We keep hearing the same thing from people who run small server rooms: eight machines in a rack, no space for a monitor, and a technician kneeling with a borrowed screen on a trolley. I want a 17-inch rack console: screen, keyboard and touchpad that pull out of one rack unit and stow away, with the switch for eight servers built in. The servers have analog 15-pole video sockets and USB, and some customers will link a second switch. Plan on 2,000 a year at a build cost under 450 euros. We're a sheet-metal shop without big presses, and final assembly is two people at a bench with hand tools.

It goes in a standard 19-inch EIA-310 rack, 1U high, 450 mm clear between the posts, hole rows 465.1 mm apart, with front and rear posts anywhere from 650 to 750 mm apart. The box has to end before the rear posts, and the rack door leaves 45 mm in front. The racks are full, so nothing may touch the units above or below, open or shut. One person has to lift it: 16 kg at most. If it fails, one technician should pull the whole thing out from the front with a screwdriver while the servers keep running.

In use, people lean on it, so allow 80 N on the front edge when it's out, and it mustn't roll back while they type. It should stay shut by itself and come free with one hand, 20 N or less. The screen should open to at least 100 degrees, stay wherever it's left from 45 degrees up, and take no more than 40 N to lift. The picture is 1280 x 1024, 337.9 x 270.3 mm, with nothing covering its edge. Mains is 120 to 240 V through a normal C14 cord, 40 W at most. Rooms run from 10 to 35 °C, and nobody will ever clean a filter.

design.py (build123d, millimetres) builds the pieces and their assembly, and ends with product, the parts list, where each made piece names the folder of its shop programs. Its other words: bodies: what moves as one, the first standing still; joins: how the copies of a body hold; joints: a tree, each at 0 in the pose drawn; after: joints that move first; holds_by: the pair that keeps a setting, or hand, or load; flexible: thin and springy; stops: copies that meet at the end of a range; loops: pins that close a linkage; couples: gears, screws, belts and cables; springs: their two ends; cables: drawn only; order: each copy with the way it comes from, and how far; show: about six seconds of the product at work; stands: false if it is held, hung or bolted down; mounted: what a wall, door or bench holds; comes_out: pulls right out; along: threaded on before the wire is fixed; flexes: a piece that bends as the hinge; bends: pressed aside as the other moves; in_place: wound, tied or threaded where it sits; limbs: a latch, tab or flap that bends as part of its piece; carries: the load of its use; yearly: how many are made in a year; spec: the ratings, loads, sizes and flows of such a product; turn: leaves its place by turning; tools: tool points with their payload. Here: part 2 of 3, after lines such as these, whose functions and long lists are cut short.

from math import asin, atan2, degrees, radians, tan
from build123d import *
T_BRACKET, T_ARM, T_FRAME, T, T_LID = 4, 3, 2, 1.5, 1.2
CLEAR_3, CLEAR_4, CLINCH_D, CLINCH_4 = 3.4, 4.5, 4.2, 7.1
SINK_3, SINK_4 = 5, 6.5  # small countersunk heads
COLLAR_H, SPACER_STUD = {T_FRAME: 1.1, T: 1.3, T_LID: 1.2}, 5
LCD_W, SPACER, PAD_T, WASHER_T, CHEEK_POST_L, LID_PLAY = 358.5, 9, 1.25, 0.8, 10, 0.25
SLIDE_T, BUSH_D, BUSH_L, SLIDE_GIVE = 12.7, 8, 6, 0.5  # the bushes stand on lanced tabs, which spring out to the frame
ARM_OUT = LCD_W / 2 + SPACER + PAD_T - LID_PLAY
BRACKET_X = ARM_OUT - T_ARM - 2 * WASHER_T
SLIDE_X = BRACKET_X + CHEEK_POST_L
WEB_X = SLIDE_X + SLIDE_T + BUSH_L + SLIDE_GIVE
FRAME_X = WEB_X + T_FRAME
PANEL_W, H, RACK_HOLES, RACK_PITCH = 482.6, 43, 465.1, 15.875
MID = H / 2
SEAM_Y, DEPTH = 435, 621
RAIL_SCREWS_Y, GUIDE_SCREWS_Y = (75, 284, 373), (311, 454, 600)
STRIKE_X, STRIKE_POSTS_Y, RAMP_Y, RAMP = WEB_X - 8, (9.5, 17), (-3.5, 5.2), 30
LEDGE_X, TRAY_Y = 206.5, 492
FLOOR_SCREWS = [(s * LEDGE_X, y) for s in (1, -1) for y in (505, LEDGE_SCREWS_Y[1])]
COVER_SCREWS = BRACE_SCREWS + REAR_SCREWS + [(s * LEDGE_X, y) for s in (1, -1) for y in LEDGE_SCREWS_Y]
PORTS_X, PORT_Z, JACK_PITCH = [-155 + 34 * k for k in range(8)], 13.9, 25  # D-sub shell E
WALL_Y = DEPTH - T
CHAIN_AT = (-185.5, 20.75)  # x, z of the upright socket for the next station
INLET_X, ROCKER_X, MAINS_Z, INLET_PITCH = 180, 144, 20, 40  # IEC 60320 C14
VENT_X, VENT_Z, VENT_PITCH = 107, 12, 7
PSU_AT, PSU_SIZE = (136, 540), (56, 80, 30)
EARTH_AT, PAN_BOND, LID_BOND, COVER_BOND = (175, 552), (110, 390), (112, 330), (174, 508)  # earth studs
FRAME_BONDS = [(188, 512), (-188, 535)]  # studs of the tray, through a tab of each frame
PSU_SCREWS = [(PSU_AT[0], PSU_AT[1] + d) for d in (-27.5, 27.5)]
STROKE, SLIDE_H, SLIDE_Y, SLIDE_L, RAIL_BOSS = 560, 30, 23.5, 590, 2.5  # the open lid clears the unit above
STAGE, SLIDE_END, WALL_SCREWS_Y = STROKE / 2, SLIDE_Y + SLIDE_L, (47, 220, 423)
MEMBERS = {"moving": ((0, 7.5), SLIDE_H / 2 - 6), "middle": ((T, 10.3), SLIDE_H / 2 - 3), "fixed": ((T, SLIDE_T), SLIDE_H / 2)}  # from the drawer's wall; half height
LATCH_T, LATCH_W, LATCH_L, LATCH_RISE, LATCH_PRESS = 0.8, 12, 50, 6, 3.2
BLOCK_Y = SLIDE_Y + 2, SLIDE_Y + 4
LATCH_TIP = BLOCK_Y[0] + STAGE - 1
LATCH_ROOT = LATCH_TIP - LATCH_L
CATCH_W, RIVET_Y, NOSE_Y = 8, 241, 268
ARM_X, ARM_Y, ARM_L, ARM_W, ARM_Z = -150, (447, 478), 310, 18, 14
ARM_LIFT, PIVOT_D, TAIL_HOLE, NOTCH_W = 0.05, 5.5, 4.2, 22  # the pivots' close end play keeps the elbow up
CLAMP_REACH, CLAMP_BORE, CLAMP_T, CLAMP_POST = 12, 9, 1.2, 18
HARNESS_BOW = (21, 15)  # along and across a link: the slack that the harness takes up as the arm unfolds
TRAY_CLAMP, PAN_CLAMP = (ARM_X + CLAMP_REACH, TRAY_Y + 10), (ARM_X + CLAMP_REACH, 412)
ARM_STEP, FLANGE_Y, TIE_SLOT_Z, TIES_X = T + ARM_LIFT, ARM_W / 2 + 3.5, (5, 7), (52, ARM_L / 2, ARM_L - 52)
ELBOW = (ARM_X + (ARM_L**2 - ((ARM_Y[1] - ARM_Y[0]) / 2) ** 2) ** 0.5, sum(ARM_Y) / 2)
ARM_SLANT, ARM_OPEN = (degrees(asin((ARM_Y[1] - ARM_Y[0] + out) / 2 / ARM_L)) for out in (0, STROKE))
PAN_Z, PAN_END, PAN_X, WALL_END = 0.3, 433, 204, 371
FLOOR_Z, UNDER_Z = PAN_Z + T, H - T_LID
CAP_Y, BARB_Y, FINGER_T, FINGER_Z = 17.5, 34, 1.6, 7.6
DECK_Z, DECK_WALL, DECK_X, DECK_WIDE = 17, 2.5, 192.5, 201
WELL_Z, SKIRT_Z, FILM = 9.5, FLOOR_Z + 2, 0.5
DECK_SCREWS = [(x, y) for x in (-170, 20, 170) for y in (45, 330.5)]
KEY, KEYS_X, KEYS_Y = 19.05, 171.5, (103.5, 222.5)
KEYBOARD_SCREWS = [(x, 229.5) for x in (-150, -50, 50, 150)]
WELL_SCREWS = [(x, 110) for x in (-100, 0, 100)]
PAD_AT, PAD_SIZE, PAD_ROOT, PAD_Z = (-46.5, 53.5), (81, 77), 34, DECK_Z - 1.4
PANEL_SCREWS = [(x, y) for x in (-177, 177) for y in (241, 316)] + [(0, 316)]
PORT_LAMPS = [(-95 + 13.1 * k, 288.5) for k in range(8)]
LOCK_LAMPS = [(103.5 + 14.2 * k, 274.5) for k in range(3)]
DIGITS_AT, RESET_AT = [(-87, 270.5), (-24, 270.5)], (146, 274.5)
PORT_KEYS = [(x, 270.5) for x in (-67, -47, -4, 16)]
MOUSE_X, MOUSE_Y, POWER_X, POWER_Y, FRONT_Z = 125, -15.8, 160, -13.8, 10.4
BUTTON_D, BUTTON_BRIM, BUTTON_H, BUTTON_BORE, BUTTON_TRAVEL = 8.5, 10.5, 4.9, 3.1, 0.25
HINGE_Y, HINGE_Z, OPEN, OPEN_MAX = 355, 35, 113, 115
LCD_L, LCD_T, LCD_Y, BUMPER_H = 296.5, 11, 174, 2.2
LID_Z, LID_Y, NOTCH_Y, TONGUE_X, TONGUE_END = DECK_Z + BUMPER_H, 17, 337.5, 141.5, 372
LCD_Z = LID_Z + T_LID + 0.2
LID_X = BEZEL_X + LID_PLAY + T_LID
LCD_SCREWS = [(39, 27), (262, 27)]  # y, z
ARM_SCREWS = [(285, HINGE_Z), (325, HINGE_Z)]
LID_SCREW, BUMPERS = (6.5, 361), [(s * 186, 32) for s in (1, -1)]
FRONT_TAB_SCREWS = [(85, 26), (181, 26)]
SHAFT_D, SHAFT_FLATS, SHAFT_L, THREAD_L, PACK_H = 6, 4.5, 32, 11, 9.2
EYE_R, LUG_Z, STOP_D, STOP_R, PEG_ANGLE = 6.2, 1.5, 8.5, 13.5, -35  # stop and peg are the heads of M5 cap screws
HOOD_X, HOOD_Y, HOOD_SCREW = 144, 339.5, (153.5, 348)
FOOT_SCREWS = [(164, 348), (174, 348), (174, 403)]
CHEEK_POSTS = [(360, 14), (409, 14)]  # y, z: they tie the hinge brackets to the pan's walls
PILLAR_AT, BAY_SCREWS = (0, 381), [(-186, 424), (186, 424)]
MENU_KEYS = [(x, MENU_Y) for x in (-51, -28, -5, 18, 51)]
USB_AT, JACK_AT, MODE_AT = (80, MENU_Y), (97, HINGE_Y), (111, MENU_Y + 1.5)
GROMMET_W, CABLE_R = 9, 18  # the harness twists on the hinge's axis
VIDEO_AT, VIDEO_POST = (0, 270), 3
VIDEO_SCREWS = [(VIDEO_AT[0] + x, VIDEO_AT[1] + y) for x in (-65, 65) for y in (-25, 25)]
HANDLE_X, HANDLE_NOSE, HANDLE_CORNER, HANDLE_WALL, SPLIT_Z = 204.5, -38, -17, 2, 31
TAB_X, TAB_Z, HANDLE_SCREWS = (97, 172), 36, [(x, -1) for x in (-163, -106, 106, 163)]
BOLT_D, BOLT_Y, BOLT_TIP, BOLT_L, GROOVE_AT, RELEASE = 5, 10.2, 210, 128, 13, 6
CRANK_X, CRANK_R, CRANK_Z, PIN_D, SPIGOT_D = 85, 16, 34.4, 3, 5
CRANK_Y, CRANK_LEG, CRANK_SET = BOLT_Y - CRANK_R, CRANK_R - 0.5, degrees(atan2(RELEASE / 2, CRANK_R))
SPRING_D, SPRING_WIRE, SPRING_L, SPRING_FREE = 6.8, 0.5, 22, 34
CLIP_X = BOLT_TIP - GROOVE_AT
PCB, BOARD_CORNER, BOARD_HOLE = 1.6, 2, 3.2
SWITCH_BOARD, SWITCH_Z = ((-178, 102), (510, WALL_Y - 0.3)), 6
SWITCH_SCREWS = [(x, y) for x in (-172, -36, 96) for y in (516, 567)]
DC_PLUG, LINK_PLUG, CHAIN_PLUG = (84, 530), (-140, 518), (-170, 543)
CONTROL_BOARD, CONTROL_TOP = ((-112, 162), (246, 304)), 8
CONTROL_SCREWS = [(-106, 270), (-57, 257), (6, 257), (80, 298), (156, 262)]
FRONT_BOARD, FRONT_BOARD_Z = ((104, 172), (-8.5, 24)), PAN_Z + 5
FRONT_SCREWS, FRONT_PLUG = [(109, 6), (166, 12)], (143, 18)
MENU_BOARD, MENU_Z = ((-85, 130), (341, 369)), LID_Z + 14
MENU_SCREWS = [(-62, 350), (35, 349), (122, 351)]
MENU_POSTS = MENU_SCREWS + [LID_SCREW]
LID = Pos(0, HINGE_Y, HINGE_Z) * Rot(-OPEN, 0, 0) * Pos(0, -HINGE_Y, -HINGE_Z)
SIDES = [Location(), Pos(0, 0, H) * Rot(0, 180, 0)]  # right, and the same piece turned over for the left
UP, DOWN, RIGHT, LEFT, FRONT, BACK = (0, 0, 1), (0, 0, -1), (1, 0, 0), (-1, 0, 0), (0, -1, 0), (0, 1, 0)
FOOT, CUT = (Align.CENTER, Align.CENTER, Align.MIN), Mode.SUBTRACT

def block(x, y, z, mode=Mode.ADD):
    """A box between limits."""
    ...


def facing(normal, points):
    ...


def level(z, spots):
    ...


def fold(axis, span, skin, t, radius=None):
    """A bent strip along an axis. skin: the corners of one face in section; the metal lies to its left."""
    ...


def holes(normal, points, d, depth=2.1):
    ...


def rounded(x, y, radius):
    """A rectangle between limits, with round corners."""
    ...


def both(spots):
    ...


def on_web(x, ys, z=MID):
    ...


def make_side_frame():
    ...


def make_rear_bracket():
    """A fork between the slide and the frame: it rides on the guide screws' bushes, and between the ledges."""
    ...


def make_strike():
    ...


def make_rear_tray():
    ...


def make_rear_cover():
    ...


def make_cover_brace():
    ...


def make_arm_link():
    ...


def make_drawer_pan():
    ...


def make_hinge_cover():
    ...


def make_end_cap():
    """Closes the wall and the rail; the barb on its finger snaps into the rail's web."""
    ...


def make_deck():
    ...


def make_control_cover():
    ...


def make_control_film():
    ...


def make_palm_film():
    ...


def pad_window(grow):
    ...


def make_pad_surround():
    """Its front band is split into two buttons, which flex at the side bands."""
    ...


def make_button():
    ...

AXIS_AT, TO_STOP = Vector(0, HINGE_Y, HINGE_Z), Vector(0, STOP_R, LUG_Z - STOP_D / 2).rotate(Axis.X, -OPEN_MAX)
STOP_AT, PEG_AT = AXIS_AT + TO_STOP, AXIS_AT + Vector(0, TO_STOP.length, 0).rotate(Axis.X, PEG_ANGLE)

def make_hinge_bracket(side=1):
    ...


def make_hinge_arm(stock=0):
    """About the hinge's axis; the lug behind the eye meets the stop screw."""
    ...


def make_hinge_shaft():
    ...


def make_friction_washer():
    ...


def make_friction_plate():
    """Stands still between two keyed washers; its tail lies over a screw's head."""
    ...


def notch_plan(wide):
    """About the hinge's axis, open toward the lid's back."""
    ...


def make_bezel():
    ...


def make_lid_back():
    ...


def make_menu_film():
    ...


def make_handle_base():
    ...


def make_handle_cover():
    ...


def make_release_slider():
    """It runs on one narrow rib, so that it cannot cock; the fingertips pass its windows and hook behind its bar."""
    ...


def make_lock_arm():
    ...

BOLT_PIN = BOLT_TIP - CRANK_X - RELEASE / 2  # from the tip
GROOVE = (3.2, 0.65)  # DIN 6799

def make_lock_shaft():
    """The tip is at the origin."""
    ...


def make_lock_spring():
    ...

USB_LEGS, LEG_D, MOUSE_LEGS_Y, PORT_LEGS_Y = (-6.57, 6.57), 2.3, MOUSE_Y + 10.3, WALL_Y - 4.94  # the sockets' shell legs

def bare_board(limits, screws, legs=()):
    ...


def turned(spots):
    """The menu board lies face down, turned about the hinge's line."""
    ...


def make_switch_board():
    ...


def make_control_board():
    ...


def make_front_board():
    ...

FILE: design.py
def make_menu_board():
    (x, y), mode = turned([USB_AT, MODE_AT])
    legs = [(x + dx, y + 1.8, LEG_D) for dx in USB_LEGS] + [(x, y - 2.4, LEG_D)] + [(mode[0] + dx, mode[1], 1.5) for dx in (-4.1, 4.1)]
    return bare_board(MENU_BOARD, turned(MENU_POSTS), legs)


# ---------------------------------------------------------------- bought parts
def stack(*steps):
    """Round steps (diameter, from z, to z) about the z axis."""
    for d, z0, z1 in steps:
        with Locations((0, 0, z0)):
            Cylinder(d / 2, z1 - z0, align=FOOT)


def ring(outer, bore, z0, z1):
    with BuildPart() as part:
        stack((outer, z0, z1))
        Hole(bore / 2)
    return part.part


def cross_recess(z, size):
    with Locations(*facing(DOWN, [(0, 0, z)])), PolarLocations(0, 2, angular_range=180):
        Box(size * 0.9, size * 0.2, size * 0.3, align=FOOT, mode=CUT)

def make_flat_screw(d, length):
    head = {3: SINK_3, 4: SINK_4}[d]
    with BuildPart() as screw:
        stack((d, -length, 0))
        with Locations((0, 0, (d - head) / 2)):
            Cone(d / 2, head / 2, (head - d) / 2, align=FOOT)
        cross_recess(0, d)
    return screw.part


def make_pan_screw(d, length, point=0.0):
    head, high = {2.9: (5.5, 2.4), 3: (5.6, 2.4), 4: (8, 3.1)}[d]
    with BuildPart() as screw:
        stack((d, point - length, 0), (head, 0, high))
        fillet(screw.edges().sort_by(Axis.Z)[-1], high / 2)
        if point:
            with Locations((0, 0, -length)):
                Cone(0.3, d / 2, point, align=FOOT)
        cross_recess(high, d)
    return screw.part


def make_cap_screw(length):
    with BuildPart() as screw:
        stack((5, -length, 0), (STOP_D, 0, 5))
        with BuildSketch(Plane.XY.offset(5)):
            RegularPolygon(2, 6, major_radius=False)
        extrude(amount=-2.5, mode=CUT)
    return screw.part


def make_shoulder_screw():
    """DIN 923."""
    shoulder = T + 2 * ARM_LIFT
    with BuildPart() as screw:
        stack((4, -6, 0), (PIVOT_D, 0, shoulder), (8.5, shoulder, shoulder + 2.4))
        block((-5, 5), (-0.6, 0.6), (shoulder + 1.2, shoulder + 2.4), CUT)
    return screw.part


def make_hexagon(flats, high, bore, deep, stud=(0, 0)):
    """Nuts, pillars and male-female spacers."""
    with BuildPart() as part:
        with BuildSketch():
            RegularPolygon(flats / 2, 6, major_radius=False)
        extrude(amount=high)
        holes(UP, [(0, 0, high)], bore, deep)
        if stud[0]:
            stack((stud[0], -stud[1], 0))
    return part.part


def make_pin(d, length):
    with BuildPart() as pin:
        stack((d, 0, length))
    return pin.part


def make_clip():
    with BuildPart() as clip:
        add(ring(7, GROOVE[0], 0, 0.6))
        block((0, 4), (-1.3, 1.3), (0, 0.6), CUT)
    return clip.part


def make_spring_pack():
    with BuildPart() as pack:
        with BuildSketch(Plane.XZ):
            Polygon((3.1, 0.1), (6.25, 0), (6.25, PACK_H), (3.1, PACK_H - 0.1), align=None)
        revolve()
    return pack.part


def make_bumper():
    with BuildPart() as bumper, Locations((0, 0, -BUMPER_H)):
        Cone(3.8, 4.5, BUMPER_H, align=FOOT)
    return bumper.part


def make_grommet():
    """Slit toward the lid's back, which shuts it in its notch."""
    with BuildPart() as grommet:
        for wide, z, thick in ((GROMMET_W + 3, -T_LID - 1, 1), (GROMMET_W, -T_LID, T_LID), (GROMMET_W + 3, 0, 1)):
            extrude(Pos(0, 0, z) * notch_plan(wide), thick, dir=UP)
        Hole(3)
        block((-0.1, 0.1), (0, GROMMET_W), (-3, 3), CUT)
    return grommet.part


def make_cable_clamp():
    """The screw's hole is at the origin, and the loop toward -x."""
    radius = CLAMP_BORE / 2 + CLAMP_T
    with BuildPart() as clamp:
        with BuildSketch(Plane.XZ):
            add(rounded((-CLAMP_REACH, 5), (0, 2 * CLAMP_T), 0))
            with Locations((-CLAMP_REACH, radius)):
                Circle(radius)
                Circle(CLAMP_BORE / 2, mode=CUT)
        extrude(amount=5, both=True)
        holes(UP, [(0, 0, 2 * CLAMP_T)], CLEAR_3, 3)
    return clamp.part


def make_edge_guard():
    """Along z; the sheet's edge lies at the origin, and the sheet toward +x."""
    with BuildPart() as guard:
        extrude(rounded((-0.8, 4), (-T / 2 - 0.8, T / 2 + 0.8), 0.6), 18, dir=UP)
        block((0, 4), (-T / 2, T / 2), (0, 18), CUT)
    return guard.part


def make_cable_tie():
    """Through a slot of the link's flange, and round the harness."""
    y, z = (1, FLANGE_Y), (TIE_SLOT_Z[1], 15.5)
    with BuildPart() as tie:
        with BuildSketch(Plane.YZ):
            add(rounded((y[0] - 1, y[1] + 1), (z[0] - 1, z[1] + 1), 1.5))
            add(rounded(y, z, 0), mode=CUT)
        extrude(amount=1.25, both=True)
    return tie.part


def slide_section(member, y=SLIDE_Y):
    """Three nested channels; the middle one is drawn with the four rows of balls."""
    (near, far), half = MEMBERS[member]
    with BuildSketch() as section:
        add(rounded((near, far), (-half, half), 0.5))
        add(rounded((near + T, far) if member == "moving" else (near, far - T), (1.2 - half, half - 1.2), 0), mode=CUT)
        with Locations(*[(4.5, s * (SLIDE_H / 2 - d)) for s in (1, -1) for d in (2.1, 5.1)]):
            Circle(1.5) if member == "middle" else Circle(1.54, mode=CUT)
    return Plane.XZ.offset(-y) * Pos(SLIDE_X, MID) * section.sketch


def about_mid(half):
    return MID - half, MID + half


def make_moving_rail():
    web, stop = SLIDE_X + T, BLOCK_Y[1] + STAGE
    with BuildPart() as rail:
        extrude(slide_section("moving"), SLIDE_L, dir=BACK)
        for z in ((4, 8), (-8, -4)):  # they meet the middle member's block
            block((web, web + 6), (stop, stop + 2), (MID + z[0], MID + z[1]))
        with Locations(*facing(RIGHT, on_web(web, WALL_SCREWS_Y))):
            Cylinder(3, RAIL_BOSS, align=FOOT)
            Hole(2, RAIL_BOSS)
        block((SLIDE_X, web), (BARB_Y - 0.3, BARB_Y + 4), about_mid(3), CUT)
    return rail.part


def make_latch():
    """The slide's lock-out, a leaf in the moving rail. At full stroke its end springs out in front of the middle member's block."""
    x = SLIDE_X + T
    with BuildPart() as latch:
        fold("z", about_mid(LATCH_W / 2), [(x + LATCH_RISE, LATCH_TIP), (x, LATCH_ROOT), (x, LATCH_ROOT - 25)], LATCH_T, 5 * LATCH_T)
    return latch.part


def make_middle_rail():
    """It runs out half the stroke, and passes inside the strike."""
    back, lane = SLIDE_X + MEMBERS["middle"][0][1], about_mid(CATCH_W / 2 + 0.2)
    with BuildPart() as rail:
        extrude(slide_section("middle", BLOCK_Y[0]), SLIDE_END - BLOCK_Y[0], dir=BACK)
        block((SLIDE_X + 6, back), BLOCK_Y, about_mid(7.5))  # block for the stops and the latch
        block((SLIDE_X + 0.5, back), (SLIDE_END, SLIDE_END + T), about_mid(9))
        block((back - T, back), (RIVET_Y - CATCH_W / 2, RIVET_Y + STAGE + CATCH_W / 2), lane, CUT)  # the catch's rivet stops it both ways
        block((back - T, back), (NOSE_Y + STAGE - 2, NOSE_Y + STAGE + 2), lane, CUT)
    return rail.part

def make_catch():
    """A leaf on the fixed rail, over the rail's window. Its nose drops into the middle member at full stroke, and holds it out with about 20 N."""
    x = SLIDE_X + SLIDE_T
    with BuildPart() as catch:
        fold("z", about_mid(CATCH_W / 2), [(x, NOSE_Y + 7), (x, NOSE_Y + 3.8), (x - 4.5, NOSE_Y), (x, NOSE_Y - 3.8), (x, RIVET_Y - 6)], LATCH_T)
        holes(RIGHT, on_web(x, [RIVET_Y]), 4)
    return catch.part


def make_fixed_rail():
    back, bushes = SLIDE_X + SLIDE_T, RAIL_SCREWS_Y + GUIDE_SCREWS_Y
    with BuildPart() as rail:
        extrude(slide_section("fixed"), SLIDE_L, dir=BACK)
        with BuildSketch(Plane.YZ.offset(back)):
            for y in bushes:  # lanced tabs
                add(rounded((y - 7, y + 10), about_mid(7), 0))
                add(rounded((y - 6, y + 10), about_mid(6), 0), mode=CUT)
            add(rounded((NOSE_Y - 4.5, NOSE_Y + 4.5), about_mid(CATCH_W / 2 + 0.5), 0))
        extrude(amount=-T, mode=CUT)
        with Locations(*facing(RIGHT, on_web(back, [RIVET_Y]))):
            stack((CATCH_W, -3.7, 0), (4, 0, LATCH_T), (7, LATCH_T, 2))
        with Locations(*facing(LEFT, on_web(WEB_X, bushes))):
            Cylinder(BUSH_D / 2, WEB_X - back, align=FOOT)
            Hole(2, WEB_X - back)
    return rail.part


def key_plans():
    left, split_x, rear = -KEYS_X, 112.7, KEYS_Y[1]
    rows = [(13, [(split_x - left) / 17] * 17),
            (KEY, [17] + [KEY] * 13 + [19.5]),
            (KEY, [24.5] + [KEY] * 12),
            (KEY, [29] + [KEY] * 12),
            (KEY, [KEY] * 13 + [36.5]),
            (KEY, [KEY] * 5 + [54.6] + [KEY] * 4)]
    keys, y = [], rear
    for deep, widths in rows:
        keys += [((left + sum(widths[:k]), left + sum(widths[: k + 1])), (y - deep, y)) for k in range(len(widths))]
        y -= deep
    arrows, middle = split_x - 3 * KEY - 1, (y + KEY + KEYS_Y[0]) / 2
    keys += [((arrows + k * KEY, arrows + (k + 1) * KEY), (KEYS_Y[0], middle)) for k in range(3)]
    keys += [((arrows + k * KEY, arrows + (k + 1) * KEY), (middle, y + KEY)) for k in range(2)]
    pad_x, pad_y = [KEYS_X - k * KEY for k in (3, 2, 1, 0)], [KEYS_Y[0] + 20.6 * k for k in range(6)] + [rear]
    keys += [(pad_x[i : i + 2], pad_y[j : j + 2]) for i in range(3) for j in range(1, 6)]
    keys += [(pad_x[:2], pad_y[:2]), (pad_x[1::2], pad_y[:2])]
    plans = [rounded((x[0] + 0.4, x[1] - 0.4), (y[0] + 0.4, y[1] - 0.4), 0) for x, y in keys]
    top = rear - 13 - KEY - 0.4
    enter = [(82, top), (82, top - KEY + 0.8), (86.5, top - KEY + 0.8), (86.5, top - 2 * KEY + 0.8), (split_x - 0.4, top - 2 * KEY + 0.8), (split_x - 0.4, top)]
    with BuildSketch() as plan:
        Polygon(*enter, align=None)
    return plans + [plan.sketch]


def make_keyboard():
    caps = [Solid.extrude_taper(plan.face(), (0, 0, 3.5), 30).moved(Pos(0, 0, WELL_Z + 3.5)) for plan in key_plans()]
    with BuildPart() as keyboard:
        block((-KEYS_X, KEYS_X), KEYS_Y, (WELL_Z, WELL_Z + 3.5))
        block((-160, 160), (KEYS_Y[1], KEYS_Y[1] + 11), (WELL_Z, WELL_Z + 1))
        holes(UP, level(WELL_Z, KEYBOARD_SCREWS), 3.2)
        holes(DOWN, level(WELL_Z, WELL_SCREWS), 3, 3.2)
        add(caps)
    return keyboard.part


PAD_SWITCHES = [(PAD_AT[0] + d, 22) for d in (-20, 20)]


def make_touchpad():
    x, top = PAD_AT[0], PAD_Z
    with BuildPart() as pad:
        extrude(Pos(0, 0, WELL_Z) * rounded((x - 33, x + 33), (18, 86), 3), 2, dir=UP)
        extrude(Pos(0, 0, WELL_Z) * pad_window(2), top - 0.4 - WELL_Z, dir=UP)
        extrude(Pos(0, 0, WELL_Z) * pad_window(0.5), top + 0.1 - WELL_Z, dir=UP)
        with Locations(*level(WELL_Z, PAD_SWITCHES)):
            Cylinder(2.5, top - 0.25 - WELL_Z, align=FOOT)
    return pad.part


def make_lcd():
    with BuildPart() as lcd:
        with Locations((0, LCD_Y, LCD_Z)):
            Box(LCD_W, LCD_L, LCD_T, align=FOOT)
            Box(341.9, 274.4, 0.8, align=FOOT, mode=CUT)  # the frame round the 337.9 x 270.3 active area
        holes(RIGHT, both([(LCD_W / 2, y, z) for y, z in LCD_SCREWS]), 3, 5.5)
    return lcd.part

def make_video_board():
    (x, y), z = VIDEO_AT, H - VIDEO_POST - PCB
    with BuildPart() as board:
        block((x - 70, x + 70), (y - 30, y + 30), (z, z + PCB))
        holes(UP, level(z, VIDEO_SCREWS), 3.2)
        block((x - 10, x + 10), (y - 10, y + 10), (z - 2.5, z))  # scaler
        for at in ((x - 35, y + 27), (x + 35, y + 27), (x, y - 27), (x - 40, y)):  # side-entry plugs, and the backlight's choke
            block((at[0] - 12, at[0] + 12), (at[1] - 3, at[1] + 3), (z - 4.3, z))
    return board.part


def make_supply():
    with BuildPart() as supply:
        with Locations((*PSU_AT, T)):
            Box(*PSU_SIZE, align=FOOT)
        holes(DOWN, level(T, PSU_SCREWS), 3, 6)
    return supply.part


def make_inlet():
    """IEC 60320 C14, on the face of the wall."""
    with BuildPart() as inlet:
        with BuildSketch() as flange:
            Polygon((-24, -3.5), (-14, -11), (14, -11), (24, -3.5), (24, 3.5), (14, 11), (-14, 11), (-24, 3.5), align=None)
            with GridLocations(INLET_PITCH, 0, 2, 1):
                Circle(CLEAR_3 / 2, mode=CUT)
        extrude(amount=3)
        extrude(rounded((-13.5, 13.5), (-9.75, 9.75), 2), 16.5, dir=DOWN)
        with BuildSketch(Plane.XY.offset(3)) as recess:
            Rectangle(24.25, 16.3)
            chamfer(recess.vertices().group_by(Axis.Y)[-1], 4.5)
        extrude(amount=-18, mode=CUT)
        for x, y, length in ((-7, -2, 12), (7, -2, 12), (0, 2, 15)):
            block((x - 1, x + 1), (y - 2, y + 2), (-15, length - 15))
            block((x - 0.4, x + 0.4), (y - 2.4, y + 2.4), (-23, -16.5))
    return inlet.part


def make_rocker():
    with BuildPart() as rocker:
        block((-7.5, 7.5), (-10.5, 10.5), (0, 2))
        block((-6.35, 6.35), (-9.5, 9.5), (-11, 0))
        with BuildSketch(Plane.YZ):
            Polygon((-8, 2), (8, 2), (8, 5), (0, 3), (-8, 2.8), align=None)
            for s in (1, -1):  # snap wings
                Polygon(*[(s * 9.5, -T), (s * 9.5, -6), (s * 10.2, -T)][::s], align=None)
        extrude(amount=5, both=True)
        for y in (-3.5, 3.5):
            block((-2.4, 2.4), (y - 0.4, y + 0.4), (-17, -11))
    return rocker.part


def make_earth_lug():
    with BuildPart() as lug:
        stack((8, 0, 0.8))
        block((-2, 2), (0, 13), (0, 0.8))
        block((-2, 2), (8, 13), (0, 3.5))
        Hole(2.15)
    return lug.part


def d_plan(wide, high):
    with BuildSketch() as plan:
        Trapezoid(wide, high, 80, rotation=180)
        fillet(plan.vertices(), 2)
    return plan.sketch


def make_port_shell():
    """D-sub shell E, right angle; z is the way out, from the flange."""
    drop = PORT_Z - SWITCH_Z - PCB
    with BuildPart() as shell:
        block((-15.4, 15.4), (-drop, drop), (-9, 0))
        extrude(d_plan(17, 7.9), 5.8, dir=UP)
        extrude(d_plan(16, 7), 5.8, dir=UP, mode=CUT)
        holes(UP, both([(JACK_PITCH / 2, 0, 0)]), 2.85, 5.5)
    return shell.part


def make_port_insert():
    with BuildPart() as insert:
        extrude(d_plan(16, 7), 6.1, dir=UP)
        holes(UP, [(2.29 * (i - 2) + (0.57 if j == 0 else -0.57), 1.98 * j, 6.1) for i in range(5) for j in (-1, 0, 1)], 1.1, 4)
    return insert.part


def make_usb_socket(length):
    """USB type A for a plug of 12 x 4.5; the mouth is at z = 0."""
    with BuildPart() as socket:
        extrude(rounded((-6.55, 6.55), (-2.85, 2.85), 0.6), length, dir=DOWN)
        block((-6.25, 6.25), (-2.56, 2.56), (-8.7, 0), CUT)
        block((-5.55, 5.55), (0.1, 1.95), (-8.7, -0.3))
        if length < 14:  # feet of the right-angle kind
            block((-6.55, 6.55), (FRONT_BOARD_Z + PCB - FRONT_Z, -2.8), (-length, -8))
    return socket.part


def make_upgrade_jack():
    """Modular 4P4C, upright."""
    with BuildPart() as jack:
        block((-5.6, 5.6), (-5.9, 5.9), (0, 14.3))
        block((-3.9, 3.9), (-4.2, 2.6), (4, 15), CUT)
        block((-2, 2), (2.6, 4.9), (4, 15), CUT)
    return jack.part


def make_mode_switch():
    with BuildPart() as switch:
        block((-4.3, 4.3), (-2.2, 2.2), (0, 4.7))
        block((-2, 0), (-1, 1), (4.7, 14.5))
    return switch.part


def make_tact_body():
    with BuildPart() as body:
        Box(6, 6, 3.5, align=FOOT)
        holes(UP, [(0, 0, 3.5)], 3.55, 2)
        with Locations((0, 0, 2.25)):
            Cylinder(2.3, 1.5, mode=CUT)
    return body.part


def make_tact_stem(high):
    with BuildPart() as stem:
        stack((3.5, 3, high), (4.5, 1.5 + BUTTON_TRAVEL, 3))
    return stem.part


def make_lamp(high):
    """3 mm LED on its spacer."""
    with BuildPart() as lamp:
        stack((4, 0, high - 4.2), (3, 0, high))
        fillet(lamp.edges().sort_by(Axis.Z)[-1], 1.4)
    return lamp.part


def make_power_lamp():
    """3 mm LED in a right-angle holder; the tip is at z = 0."""
    with BuildPart() as lamp:
        stack((3, -5.5, 0))
        fillet(lamp.edges().sort_by(Axis.Z)[-1], 1.4)
        block((-2.3, 2.3), (FRONT_BOARD_Z + PCB - FRONT_Z, 2.5), (-12, -5.5))
    return lamp.part


def make_digits():
    with BuildPart() as digits:
        Box(15, 10, DECK_Z - 0.2 - CONTROL_TOP, align=FOOT)
    return digits.part


# ---------------------------------------------------------------- assembly
def in_lid(places):
    return [LID * place for place in places]


def on_rear_wall(y, spots):
    return [Plane((x, y, z), x_dir=LEFT, z_dir=BACK).location for x, z in spots]


def on_hinges(*depths):
    """Along each hinge's axis, inward from the arm's outer face."""
    return in_lid(Plane((s * (ARM_OUT - d), HINGE_Y, HINGE_Z), x_dir=BACK, z_dir=(-s, 0, 0)).location for s in (1, -1) for d in depths)


def on_pegs(*leaves):
    """The friction plates of each hinge: how deep each lies, and the screw that holds its tail."""
    return [Plane((s * (ARM_OUT - d), HINGE_Y, HINGE_Z), x_dir=peg - AXIS_AT, z_dir=(-s, 0, 0)).location for s in (1, -1) for d, peg in leaves]


def on_bolts(x):
    return in_lid(Plane((s * x, BOLT_Y, SPLIT_Z), x_dir=UP, z_dir=(s, 0, 0)).location for s in (1, -1))


def on_sides(x, spots, way=1):
    """Both sides of the centre line, facing out (or in)."""
    return [place for s in (1, -1) for place in facing((s * way, 0, 0), [(s * x, y, z) for y, z in spots])]


def on_rails(x, ys, way=1):
    return on_sides(x, [(y, MID) for y in ys], way)


def on_menu(spots, rise=0.0):
    return in_lid(Pos(x, y, MENU_Z - rise) * Rot(180, 0, 0) for x, y in spots)


def upright(z, spots):
    return [Pos(x, y, z) for x, y in spots]


CHEEK = T_ARM + 2 * WASHER_T + T_BRACKET  # to the inner face of the hinge bracket
*LEAVES, PACK_AT = [CHEEK + k * WASHER_T for k in range(7)]  # plates and washers in turn
MENU_STEM, PORT_STEM, PILLAR_H, POST_H = 14, 8, UNDER_Z - FLOOR_Z, UNDER_Z - MENU_Z - PCB
HOOD_POST_H = PILLAR_H - T_BRACKET
PORTS = [(x, PORT_Z) for x in PORTS_X]
LINKS = [Pos(ARM_X, ARM_Y[1], ARM_Z + ARM_LIFT) * Rot(0, 0, -ARM_SLANT), Pos(*ELBOW, ARM_Z + ARM_LIFT + ARM_STEP) * Rot(0, 0, 180 + ARM_SLANT)]
GUARDS = [Pos(ARM_X + s * NOTCH_W / 2, y, 20) * Rot(0, 0, 90 - 90 * s) for y in (TRAY_Y + T / 2, PAN_END - T / 2) for s in (1, -1)]
PIVOTS = [Pos(*at, ARM_Z + k * ARM_STEP) for k, at in enumerate([(ARM_X, ARM_Y[1]), ELBOW, (ARM_X, ARM_Y[0])])]
CLAMPS = [Pos(*TRAY_CLAMP, CLAMP_POST), Pos(*PAN_CLAMP, PAN_Z + CLAMP_POST)]
CHAIN = on_rear_wall(WALL_Y, [CHAIN_AT])[0] * Rot(0, 0, 90)
CORD_TIE = Plane((VENT_X + 3 * VENT_PITCH, WALL_Y - TIE_SLOT_Z[1], VENT_Z + VENT_PITCH - (1 + FLANGE_Y) / 2), x_dir=LEFT, z_dir=BACK).location  # through two vents
STUDS = [*upright(0, [EARTH_AT] + FRAME_BONDS), Pos(*PAN_BOND, PAN_Z), LID * Pos(*LID_BOND, H) * Rot(180, 0, -90), Pos(*COVER_BOND, H) * Rot(0, 180, 0)]
EARTHS = [stud * Pos(0, 0, t) for stud, t in zip(STUDS, (T, T + T_FRAME, T + T_FRAME, T, T_LID, T))]  # on bare metal

if __name__ == "__main__":
    flat_3, flat_4, flat_plastic = make_flat_screw(3, 6), make_flat_screw(4, 6), make_flat_screw(3, 10)
    pan_3, long_pan_3, pan_4, tapping = make_pan_screw(3, 5), make_pan_screw(3, 8), make_pan_screw(4, 6), make_pan_screw(2.9, 13, 2.3)
    side_frame, strike, fixed_rail, moving_rail, latch, end_cap = make_side_frame(), make_strike(), make_fixed_rail(), make_moving_rail(), make_latch(), make_end_cap()
    rear_bracket, middle_rail, catch, plate, cap_screw, nut_4 = make_rear_bracket(), make_middle_rail(), make_catch(), make_friction_plate(), make_cap_screw(5), make_hexagon(7, 3.2, 4, 4)
    link, pivot, shell, insert, jack_screw = make_arm_link(), make_shoulder_screw(), make_port_shell(), make_port_insert(), make_hexagon(4.75, 4.8, 2.85, 4, (2.85, 5))
    button, tact, lamp, digits, bumper, grommet = make_button(), make_tact_body(), make_lamp(DECK_Z - CONTROL_TOP), make_digits(), make_bumper(), make_grommet()
    menu_stem, port_stem, spacer = make_tact_stem(MENU_STEM), make_tact_stem(PORT_STEM), make_hexagon(5, SPACER, 3, 6, (3, SPACER_STUD))
    hinge_arm, hinge_shaft, washer, pack, nut = make_hinge_arm(), make_hinge_shaft(), make_friction_washer(), make_spring_pack(), make_hexagon(10, 7, 6, 7)
    lock_arm, lock_shaft, spring, clip, lock_pin, stud = make_lock_arm(), make_lock_shaft(), make_lock_spring(), make_clip(), ring(PIN_D, 1.8, 0, 8), make_pin(4, 10)
    standoff = {high: ring(CLINCH_D, 3, 0, high) for high in (VIDEO_POST, 5, 6, 8, 14, CLAMP_POST)}
    assembly = Compound(children=[
        *[place * side_frame for place in SIDES],  # Side frame
        *[place * strike for place in SIDES],  # Strike
        *[place * standoff[8] for place in on_rails(STRIKE_X, STRIKE_POSTS_Y)],  # Strike standoff
        *[place * flat_3 for place in on_rails(FRAME_X, STRIKE_POSTS_Y)],  # Strike screw
        *[place * fixed_rail for place in SIDES],  # Fixed rail
        *[place * catch for place in SIDES],  # Slide catch
        *[place * middle_rail for place in SIDES],  # Middle rail
        *[place * flat_4 for place in on_rails(FRAME_X, RAIL_SCREWS_Y)],  # Frame screw
        *[place * pan_4 for place in on_rails(FRAME_X, GUIDE_SCREWS_Y)],  # Guide screw
        *[place * rear_bracket for place in SIDES],  # Rear bracket
        Location() * make_rear_tray(),  # Rear tray-1
        *[place * flat_3 for place in facing(DOWN, level(0, FLOOR_SCREWS))],  # Tray screw
        Location() * make_rear_cover(),  # Rear cover-1
        Location() * make_cover_brace(),  # Cover brace-1
        *[place * flat_3 for place in upright(H, COVER_SCREWS)],  # Cover screw
        *[place * standoff[6] for place in upright(0, SWITCH_SCREWS)],  # Tray standoff
        Pos(0, 0, SWITCH_Z) * make_switch_board(),  # Switch board-1
        *[place * pan_3 for place in upright(SWITCH_Z + PCB, SWITCH_SCREWS)],  # Switch board screw
        *[place * shell for place in on_rear_wall(WALL_Y, PORTS)],  # Port shell
        *[place * insert for place in on_rear_wall(WALL_Y, PORTS)],  # Port insert
        *[place * jack_screw for place in on_rear_wall(DEPTH, [(x + s * JACK_PITCH / 2, z) for x, z in PORTS for s in (1, -1)])],  # Jack screw
        CHAIN * shell,  # Chain shell-1
        CHAIN * insert,  # Chain insert-1
        *[CHAIN * Pos(s * JACK_PITCH / 2, 0, T) * jack_screw for s in (1, -1)],  # Chain jack screw
        Location() * make_supply(),  # Power supply-1
        *[place * flat_3 for place in facing(DOWN, level(0, PSU_SCREWS))],  # Supply screw
        on_rear_wall(DEPTH, [(INLET_X, MAINS_Z)])[0] * make_inlet(),  # Mains inlet-1
        *[place * make_pan_screw(3, 6) for place in on_rear_wall(DEPTH + 3, [(INLET_X + s * INLET_PITCH / 2, MAINS_Z) for s in (1, -1)])],  # Inlet screw
        on_rear_wall(DEPTH, [(ROCKER_X, MAINS_Z)])[0] * make_rocker(),  # Mains switch-1
        CORD_TIE * make_cable_tie(),  # Cord tie-1
        *[place * stud for place in STUDS],  # Earth stud
        *[place * ring(8, 4.3, 0, 0.5) for place in EARTHS],  # Toothed washer
        *[place * Pos(0, 0, 0.5) * make_earth_lug() for place in EARTHS],  # Earth lug
        *[place * Pos(0, 0, 1.3) * nut_4 for place in EARTHS],  # Earth nut
        *[place * link for place in LINKS],  # Cable arm link
        *[place * Pos(x, 0, 0) * make_cable_tie() for place in LINKS for x in TIES_X],  # Cable tie
        *[place * make_edge_guard() for place in GUARDS],  # Edge guard
        *[place * pivot for place in PIVOTS],  # Pivot screw
        *[place * Pos(0, 0, -T - 3.2) * nut_4 for place in PIVOTS],  # Pivot nut
        *[place * Pos(0, 0, -CLAMP_POST) * standoff[CLAMP_POST] for place in CLAMPS],  # Clamp standoff

        *[place * make_cable_clamp() for place in CLAMPS],  # Cable clamp
        *[place * Pos(0, 0, 2 * CLAMP_T) * long_pan_3 for place in CLAMPS],  # Clamp screw
        Location() * make_drawer_pan(),  # Drawer pan-1
        *[place * moving_rail for place in SIDES],  # Moving rail
        *[place * flat_4 for place in on_rails(SLIDE_X - T, WALL_SCREWS_Y, -1)],  # Rail screw
        *[place * latch for place in SIDES],  # Extension latch
        *[place * end_cap for place in SIDES],  # End cap
        *[place * standoff[5] for place in upright(PAN_Z, FRONT_SCREWS)],  # Pan standoff
        Pos(0, 0, FRONT_BOARD_Z) * make_front_board(),  # Front board-1
        *[place * pan_3 for place in upright(FRONT_BOARD_Z + PCB, FRONT_SCREWS)],  # Front board screw
        Pos(MOUSE_X, MOUSE_Y, FRONT_Z) * Rot(90, 0, 0) * make_usb_socket(13.9),  # Mouse socket-1
        Pos(POWER_X, POWER_Y, FRONT_Z) * Rot(90, 0, 0) * make_power_lamp(),  # Power LED-1
        Location() * make_deck(),  # Deck-1
        *[place * flat_plastic for place in facing(DOWN, level(PAN_Z, DECK_SCREWS + PANEL_SCREWS))],  # Deck screw
        Location() * make_keyboard(),  # Keyboard-1
        *[place * long_pan_3 for place in upright(WELL_Z + 1, KEYBOARD_SCREWS)],  # Keyboard screw
        *[place * pan_3 for place in facing(DOWN, level(WELL_Z - DECK_WALL, WELL_SCREWS))],  # Well screw
        Location() * make_touchpad(),  # Touchpad-1
        Location() * make_pad_surround(),  # Touchpad surround-1
        Pos(0, 0, DECK_Z - FILM) * make_palm_film(),  # Palm film-1
        Location() * make_control_cover(),  # Control cover-1
        Pos(0, 0, DECK_Z - FILM) * make_control_film(),  # Control film-1
        Pos(0, 0, CONTROL_TOP - PCB) * make_control_board(),  # Control board-1
        *[place * long_pan_3 for place in facing(DOWN, level(CONTROL_TOP - PCB, CONTROL_SCREWS))],  # Control board screw
        *[place * lamp for place in upright(CONTROL_TOP, PORT_LAMPS + LOCK_LAMPS)],  # Status LED
        *[place * digits for place in upright(CONTROL_TOP, DIGITS_AT)],  # Number display
        *[place * tact for place in upright(CONTROL_TOP, PORT_KEYS)],  # Port switch
        *[place * port_stem for place in upright(CONTROL_TOP, PORT_KEYS)],  # Port switch stem
        *[place * button for place in upright(CONTROL_TOP + PORT_STEM - BUTTON_BORE, PORT_KEYS) + on_menu(MENU_KEYS[:4], MENU_STEM - BUTTON_BORE)],  # Button
        Location() * make_hinge_cover(),  # Hinge cover-1
        Pos(*PILLAR_AT, FLOOR_Z) * make_hexagon(5.5, PILLAR_H, 3, PILLAR_H),  # Pillar-1
        facing(DOWN, level(PAN_Z, [PILLAR_AT]))[0] * flat_3,  # Pillar screw-1
        *[place * flat_3 for place in upright(H, both([HOOD_SCREW]) + BAY_SCREWS + [PILLAR_AT])],  # Hinge cover screw
        Location() * make_hinge_bracket(1),  # Right hinge bracket-1
        Location() * make_hinge_bracket(-1),  # Left hinge bracket-1
        *[place * flat_4 for place in facing(DOWN, level(PAN_Z, both(FOOT_SCREWS)))],  # Bracket screw
        *[place * make_hexagon(5, HOOD_POST_H, 3, 6, (3, SPACER_STUD)) for place in upright(FLOOR_Z + T_BRACKET, both([HOOD_SCREW]))],  # Hood post
        *[place * ring(CLINCH_4, 4, 0, CHEEK_POST_L) for place in on_sides(SLIDE_X, CHEEK_POSTS, -1)],  # Cheek standoff
        *[place * make_pan_screw(4, 10) for place in on_sides(BRACKET_X - T_BRACKET, CHEEK_POSTS, -1)],  # Cheek screw

        *[place * cap_screw for place in on_sides(BRACKET_X, [(STOP_AT.Y, STOP_AT.Z)])],  # Stop screw
        *[place * cap_screw for place in on_sides(BRACKET_X - T_BRACKET, [(PEG_AT.Y, PEG_AT.Z)], -1)],  # Peg screw
        *[place * plate for place in on_pegs((T_ARM + WASHER_T, STOP_AT), *[(d, PEG_AT) for d in LEAVES[::2]])],  # Friction plate
        *[LID * Pos(x, HINGE_Y, HINGE_Z) * hinge_arm for x in (ARM_OUT - T_ARM, -ARM_OUT)],  # Hinge arm
        *[place * hinge_shaft for place in on_hinges(0)],  # Hinge shaft
        *[place * washer for place in on_hinges(T_ARM, *LEAVES[1::2], PACK_AT + PACK_H)],  # Friction washer
        *[place * pack for place in on_hinges(PACK_AT)],  # Disc spring pack
        *[place * nut for place in on_hinges(PACK_AT + PACK_H + WASHER_T)],  # Hinge nut
        LID * make_bezel(),  # Bezel-1
        LID * make_lid_back(),  # Lid back-1
        LID * make_lcd(),  # LCD module-1
        *[place * spacer for place in in_lid(on_sides(LCD_W / 2, LCD_SCREWS))],  # Panel spacer
        *[place * ring(7, 3.2, 0, PAD_T) for place in in_lid(on_sides(LCD_W / 2 + SPACER, LCD_SCREWS))],  # Panel pad
        *[place * make_flat_screw(3, 8) for place in in_lid(on_sides(LID_X, LCD_SCREWS))],  # Panel screw
        *[place * flat_3 for place in in_lid(upright(H, [LID_SCREW] + both(FRONT_TAB_SCREWS)))],  # Lid screw
        *[place * flat_3 for place in in_lid(on_sides(LID_X, ARM_SCREWS))],  # Arm screw
        *[place * standoff[VIDEO_POST] for place in in_lid(facing(DOWN, level(H, VIDEO_SCREWS)))],  # Video standoff
        LID * make_video_board(),  # Video controller-1
        *[place * make_pan_screw(3, 4) for place in in_lid(facing(DOWN, level(H - VIDEO_POST - PCB, VIDEO_SCREWS)))],  # Video screw
        *[place * standoff[14] for place in in_lid(upright(LID_Z, MENU_POSTS))],  # Menu standoff
        LID * Pos(0, 2 * HINGE_Y, MENU_Z + PCB) * Rot(180, 0, 0) * make_menu_board(),  # Menu board-1
        *[place * pan_3 for place in in_lid(upright(MENU_Z + PCB, MENU_SCREWS))],  # Menu board screw
        LID * Pos(*LID_SCREW, MENU_Z + PCB) * make_hexagon(5, POST_H, 3, 5.5, (3, SPACER_STUD)),  # Lid post-1
        *[place * tact for place in on_menu(MENU_KEYS)],  # Menu switch
        *[place * menu_stem for place in on_menu(MENU_KEYS)],  # Menu switch stem
        on_menu(MENU_KEYS, MENU_STEM - BUTTON_BORE)[4] * button,  # Power button-1
        on_menu([USB_AT], 14.3)[0] * make_usb_socket(14.3),  # USB socket-1
        on_menu([JACK_AT])[0] * make_upgrade_jack(),  # Upgrade jack-1
        on_menu([MODE_AT])[0] * make_mode_switch(),  # Mode switch-1
        LID * Pos(0, 0, LID_Z - FILM) * make_menu_film(),  # Menu film-1
        *[place * bumper for place in in_lid(upright(LID_Z, BUMPERS))],  # Bumper
        *[LID * Plane((s * TONGUE_X, HINGE_Y, HINGE_Z), x_dir=(0, s, 0), z_dir=(s, 0, 0)).location * grommet for s in (1, -1)],  # Grommet
        LID * make_handle_base(),  # Handle base-1
        LID * make_handle_cover(),  # Handle cover-1
        *[place * tapping for place in in_lid(upright(TAB_Z + T_LID + 2, HANDLE_SCREWS))],  # Handle screw
        LID * make_release_slider(),  # Release slider-1
        *[LID * Pos(s * CRANK_X, CRANK_Y, CRANK_Z) * Rot(0, 0, turn) * lock_arm for s, turn in ((1, -CRANK_SET), (-1, CRANK_SET - 90))],  # Lock arm
        *[place * lock_shaft for place in on_bolts(BOLT_TIP)],  # Lock shaft
        *[place * Pos(-BOLT_D / 2, 0, 0) * Rot(0, 90, 0) * lock_pin for place in on_bolts(BOLT_TIP - BOLT_PIN)],  # Lock pin
        *[place * clip for place in on_bolts(CLIP_X - 0.6)],  # E-clip
        *[place * spring for place in on_bolts(CLIP_X - 0.6 - SPRING_L)],  # Lock spring
    ])


# ---------------------------------------------------------------- product
def n(name, first, last=None):
    """Names of copies: n("Pin", 3) gives the first three, n("Pin", 2, 3) the second and third."""
    return [f"{name}-{k}" for k in (range(first, last + 1) if last else range(1, first + 1))]


def lid_at(x, y, z):
    return list((LID * Pos(x, y, z)).position)


def lid_way(way):
    return list(Vector(way).rotate(Axis.X, -OPEN))


def put(copies, way=None, travel=20):
    copies = [copies] if isinstance(copies, str) else copies
    return {"put": copies, "from": list(way), "travel": travel} if way else {"put": copies}


def put_both(name, count, way=1, travel=20):
    """The first half of the copies from the right, the rest from the left."""
    return [put(n(name, count // 2), (way, 0, 0), travel), put(n(name, count // 2 + 1, count), (-way, 0, 0), travel)]


def group(name, steps, way, travel=60):
    return [{"group": name, "steps": steps}, put("@" + name, way, travel)]


def made(folder, material, finish, **more):
    return {"folder": folder, "material": material, "finish": finish, **more}


def bought(name, finish, material, grams, threads=()):
    return {"bought": name, "finish": finish, "material": material, "grams": grams, "threads": list(threads)}


def thread(male, d, start, end, pitch=None):
    return {"male": male, "d": d, "pitch": pitch or {3: 0.5, 4: 0.7, 6: 1, 2.85: 0.635}[d], "from": list(start), "to": list(end)}


def axial(male, d, z0, z1, pitch=None):
    return thread(male, d, (0, 0, z0), (0, 0, z1), pitch)


HINGE_STEEL = "mild steel S235"
STEEL, PLASTIC, BLACK, DARK, ZINC = "galvanised steel DX51D", "ABS V0", "#1a1a1a paint", "#2a2b2c plastic", "zinc steel"
FLAT_3 = bought("countersunk screw M3 x 6, small head 5 x 1, with thread lock patch", "blackened steel", "steel", 0.4, [axial(True, 3, -1, -6)])
FLAT_4 = bought("countersunk screw M4 x 6, small head 6.5 x 1.25, with thread lock patch", "blackened steel", "steel", 0.7, [axial(True, 4, -1.25, -6)])
PAN_3, FORMING = {"bought": "ISO7045 M3x5"}, bought("pan head thread-forming screw 3 x 8", ZINC, "steel", 0.6, [axial(True, 3, 0, -8, -1.1)])
SLIDE = f"three-member progressive ball-bearing slide with lock-out and M4 bushes, {SLIDE_T} x {SLIDE_H}, made to length {SLIDE_L}, stroke {STROKE}, 32 kg a pair"
PORT, CHAIN_PORT = (f"D-sub socket, 15 poles high density, {kind}" for kind in ("right angle", "on a lead"))
JACKS = [thread(False, 2.85, (x, 0, 0), (x, 0, -5.5)) for x in (-JACK_PITCH / 2, JACK_PITCH / 2)]
PORT_TACT, MENU_TACT = (f"tact switch 6 x 6 x {high}, 1.6 N, 12 V 50 mA" for high in (PORT_STEM, MENU_STEM))
OUT, BEHIND, FACE = lid_way(FRONT), lid_way(UP), lid_way(DOWN)  # toward the handle, the lid's back, its screen
BUTTONS = list(zip(n("Button", 8) + ["Power button-1"], n("Port switch stem", 4) + n("Menu switch stem", 5), n("Port switch", 4) + n("Menu switch", 5)))
BUTTON_PLACES = [[x, y, DECK_Z] for x, y in PORT_KEYS] + [lid_at(x, y, LID_Z) for x, y in MENU_KEYS]
HANDS = [(1, 1, "right"), (2, -1, "left")]
RELEASED, UNLATCHED = {"release": RELEASE}, {"right latch": LATCH_PRESS, "left latch": LATCH_PRESS}


def hinge_steps(k, s, hand):
    inside, washers, plates = (-s, 0, 0), n("Friction washer", 5 * k - 4, 5 * k), n("Friction plate", 4 * k - 3, 4 * k)
    bracket = [put(f"{hand.title()} hinge bracket-1"), put(f"Stop screw-{k}", (s, 0, 0)), put(f"Peg screw-{k}", inside), put(plates[0], (s, 0, 0))]
    leaves = [copy for pair in zip(plates[1:], washers[1:]) for copy in pair] + [f"Disc spring pack-{k}", washers[-1], f"Hinge nut-{k}"]
    depths = LEAVES + [PACK_AT, PACK_AT + PACK_H, PACK_AT + PACK_H + WASHER_T]
    return group(f"{hand} hinge", [
        put(f"Hinge shaft-{k}"), put(f"Hinge arm-{k}", inside, SHAFT_L), put(washers[0], inside, SHAFT_L), *group(f"{hand} bracket", bracket, inside, SHAFT_L),
        *[put(copy, inside, SHAFT_L + 1 - depth) for copy, depth in zip(leaves, depths)], put(f"Hood post-{k}", UP, 45)], UP)


def bolt_steps(k, s, hand):
    return group(f"{hand} lock shaft", [put(f"Lock shaft-{k}"), put(f"Lock pin-{k}", BEHIND), put(f"Lock spring-{k}", (s, 0, 0), 45), put(f"E-clip-{k}", FACE)], BEHIND, 25)


def frame_steps(k, s, hand):
    strike = [put(f"Strike-{k}"), put(n("Strike standoff", 2 * k - 1, 2 * k), (-s, 0, 0))]
    return group(f"{hand} frame", [put(f"Side frame-{k}"), *group(f"{hand} strike", strike, (-s, 0, 0), 25), put(n("Strike screw", 2 * k - 1, 2 * k), (s, 0, 0))], (s, 0, 0), 40)


def earth(k):
    return [f"{name}-{k}" for name in ("Toothed washer", "Earth lug", "Earth nut")]


def clamp_steps(k):
    return [put(f"Cable clamp-{k}", UP, 30), put(f"Clamp screw-{k}", UP, 30)]


def pivot_steps(k):
    return [put(f"Pivot screw-{k}", UP, 45), put(f"Pivot nut-{k}", DOWN)]


def switch_steps(units, way):
    return [step for cap, stem, body in units for step in (put([body, stem], way), put(cap, way))]


def along_arm(y, z):
    """From the tray's clamp along both links to the pan's, with slack at each pivot; y and z: the cable's place in the ties."""
    on = lambda k, x, y, way=RIGHT: [("rear link", "front link")[k], list((LINKS[k] * Pos(x, y, z)).position), list((Rot(LINKS[k].orientation) * Pos(way)).position)]
    clamp = lambda k: [("frame", "drawer")[k], list((CLAMPS[k] * Pos(y - 6 - CLAMP_REACH, 0, z - 4.3)).position), FRONT]
    loop, (bow_x, bow) = y + CABLE_R - 3, HARNESS_BOW
    turn_x = (bow_x + TIES_X[0]) / 2
    return [clamp(0), on(0, bow_x, y - bow), on(0, turn_x, y - bow / 2, (4, 5, 0)), on(0, TIES_X[0], y), on(0, TIES_X[-1], y), on(0, ARM_L, loop), on(0, ARM_L + loop, 0, FRONT),
            on(1, 0, loop), on(1, TIES_X[0], y), on(1, TIES_X[-1], y), on(1, ARM_L - turn_x, y - bow / 2, (4, -5, 0)), on(1, ARM_L - bow_x, y - bow), clamp(1)]


def from_plug(across, rise=4):
    return ["frame", [LINK_PLUG[0] + across, LINK_PLUG[1], CLAMP_POST + rise], FRONT]


def into_lid(s, rise=0.0):
    """Past the end of the hinge's shaft in one arc, and through a grommet on its axis."""
    x, z = TONGUE_X + 1, HINGE_Z + rise
    return [["drawer", [s * (x + CABLE_R), HINGE_Y + CABLE_R, z], FRONT], *[["lid", lid_at(s * (x - d), HINGE_Y, z), [-s, 0, 0]] for d in (0, 4)]]


def at_lug(k, body, way=1):
    """The barrel of an earth lug; way: 1 leaves it, -1 arrives."""
    return [body, list((EARTHS[k] * Pos(0, 13, 2.2)).position), list((Rot(EARTHS[k].orientation) * Pos(0, way, 0)).position)]


def earth_lead(d, *through):
    return {"d": d, "finish": "green plastic", "through": list(through)}


def wire(d, colour, body, *points):
    return {"d": d, "finish": f"{colour} plastic", "through": [[body, list(at), list(way)] for at, way in points]}


PLUG_Z, TAG_Y, PSU_END, CONTROL_PLUG_Z = SWITCH_Z + PCB + 5, DEPTH - 22, PSU_AT[1] + PSU_SIZE[1] / 2, CONTROL_TOP + 2.6
product = {
    "name": "1U rack console with 17-inch LCD and 8-port KVM switch",
    "yearly": 2000,
    "pieces": {
        **{name: made(name.lower().replace(" ", "_"), STEEL, BLACK) for name in ("Side frame", "Rear tray", "Rear cover", "Rear bracket", "Drawer pan", "Hinge cover", "Bezel", "Lid back")},
        **{name: made(name.lower().replace(" ", "_"), STEEL, ZINC) for name in ("Cover brace", "Strike", "Lock arm")},
        **{name: made(name.lower().replace(" ", "_"), HINGE_STEEL, "blackened steel") for name in ("Right hinge bracket", "Left hinge bracket")},
        "Hinge arm": made("hinge_arm", "alloy steel 42CrMo4", "blackened steel"),
        **{name: made(name.lower().replace(" ", "_"), PLASTIC, DARK) for name in ("Deck", "Control cover", "End cap", "Handle base", "Handle cover")},
        **{name: made(name.lower().replace(" ", "_"), "FR4", "green plastic") for name in ("Switch board", "Control board", "Front board", "Menu board")},
        "Cable arm link": made("arm_link", STEEL, ZINC),
        "Touchpad surround": made("pad_surround", PLASTIC, "#b9b9b7 plastic"),
        "Button": made("button", PLASTIC, "#68727a plastic"),
        "Power button": made("button", PLASTIC, "#a9b2c4 plastic"),

        "Palm film": made("palm_film", "PC", "#7d7d7b plastic"),
        "Control film": made("control_film", "PC", "#5c5c5b plastic"),
        "Menu film": made("menu_film", "PC", "#242424 plastic"),
        "Hinge shaft": made("hinge_shaft", "alloy steel 42CrMo4", "blackened steel", threads=[axial(True, 6, SHAFT_L - THREAD_L, SHAFT_L)]),
        **{name: made(name.lower().replace(" ", "_"), "spring steel", "blackened steel") for name in ("Friction washer", "Friction plate")},  # hardened strip, greased
        "Release slider": made("release_slider", "acetal (POM)", "#1c1c1c plastic"),
        "Lock shaft": made("lock_shaft", "free-cutting steel 11SMnPb30", "blackened steel"),
        "Lock spring": made("lock_spring", "stainless steel 304", "stainless steel"),
        "Fixed rail": bought(SLIDE, ZINC, "steel", 320, [thread(False, 4, (WEB_X, y, MID), (WEB_X - BUSH_L, y, MID)) for y in RAIL_SCREWS_Y + GUIDE_SCREWS_Y]),
        "Middle rail": bought(SLIDE, ZINC, "steel", 250),
        "Moving rail": bought(SLIDE, ZINC, "steel", 190, [thread(False, 4, (SLIDE_X, y, MID), (SLIDE_X + T + RAIL_BOSS, y, MID)) for y in WALL_SCREWS_Y]),
        **{name: bought(SLIDE, "stainless steel", "stainless spring steel 301", grams) | {"flexible": True} for name, grams in (("Extension latch", 6), ("Slide catch", 2))},
        "LCD module": bought("slim LCD module 17 inch, 1280 x 1024, LED backlight 12 V 14 W", "#0b0b0c plastic", "steel", 1270,
                             [thread(False, 3, (s * LCD_W / 2, y, z), (s * (LCD_W / 2 - 5.5), y, z)) for s in (1, -1) for y, z in LCD_SCREWS]),
        "Video controller": bought("low-profile LCD controller, VGA to LVDS, with backlight driver, 12 V 3 W", "green plastic", "FR4", 60),
        "Keyboard": bought("scissor-key keyboard module with number pad and PS/2 controller, 5 V 0.1 W", "#262626 plastic", "ABS", 240,
                           [thread(False, 3, (x, y, WELL_Z), (x, y, WELL_Z + 3.2)) for x, y in WELL_SCREWS]),
        "Touchpad": bought("touchpad module with two switches, PS/2, 5 V 0.02 W", "#303030 plastic", "ABS", 20),
        "Power supply": bought("enclosed power supply 100-240 V to 12 V 40 W, with fuse and thermal cut-out", "aluminium", "aluminium", 160,
                               [thread(False, 3, (x, y, T), (x, y, T + 6)) for x, y in PSU_SCREWS]),
        "Mains inlet": bought("IEC 60320 C14 inlet 250 V 10 A", "black plastic", "PA6 V0", 10),
        "Mains switch": bought("snap-in rocker switch 250 V 6 A", "black plastic", "PA6 V0", 5),
        **{f"{name} shell": bought(kind, "nickel", "steel", 7, JACKS) for name, kind in (("Port", PORT), ("Chain", CHAIN_PORT))},
        "Port insert": bought(PORT, "#d9a05a plastic", "PBT", 1),
        "Chain insert": bought(CHAIN_PORT, "black plastic", "PBT", 1),
        **{name: bought("D-sub jack screw 4-40", "nickel", "brass", 0.8, [axial(True, 2.85, 0, -5)]) for name in ("Jack screw", "Chain jack screw")},
        "Mouse socket": bought("USB type A socket, right angle", "nickel", "steel", 2),
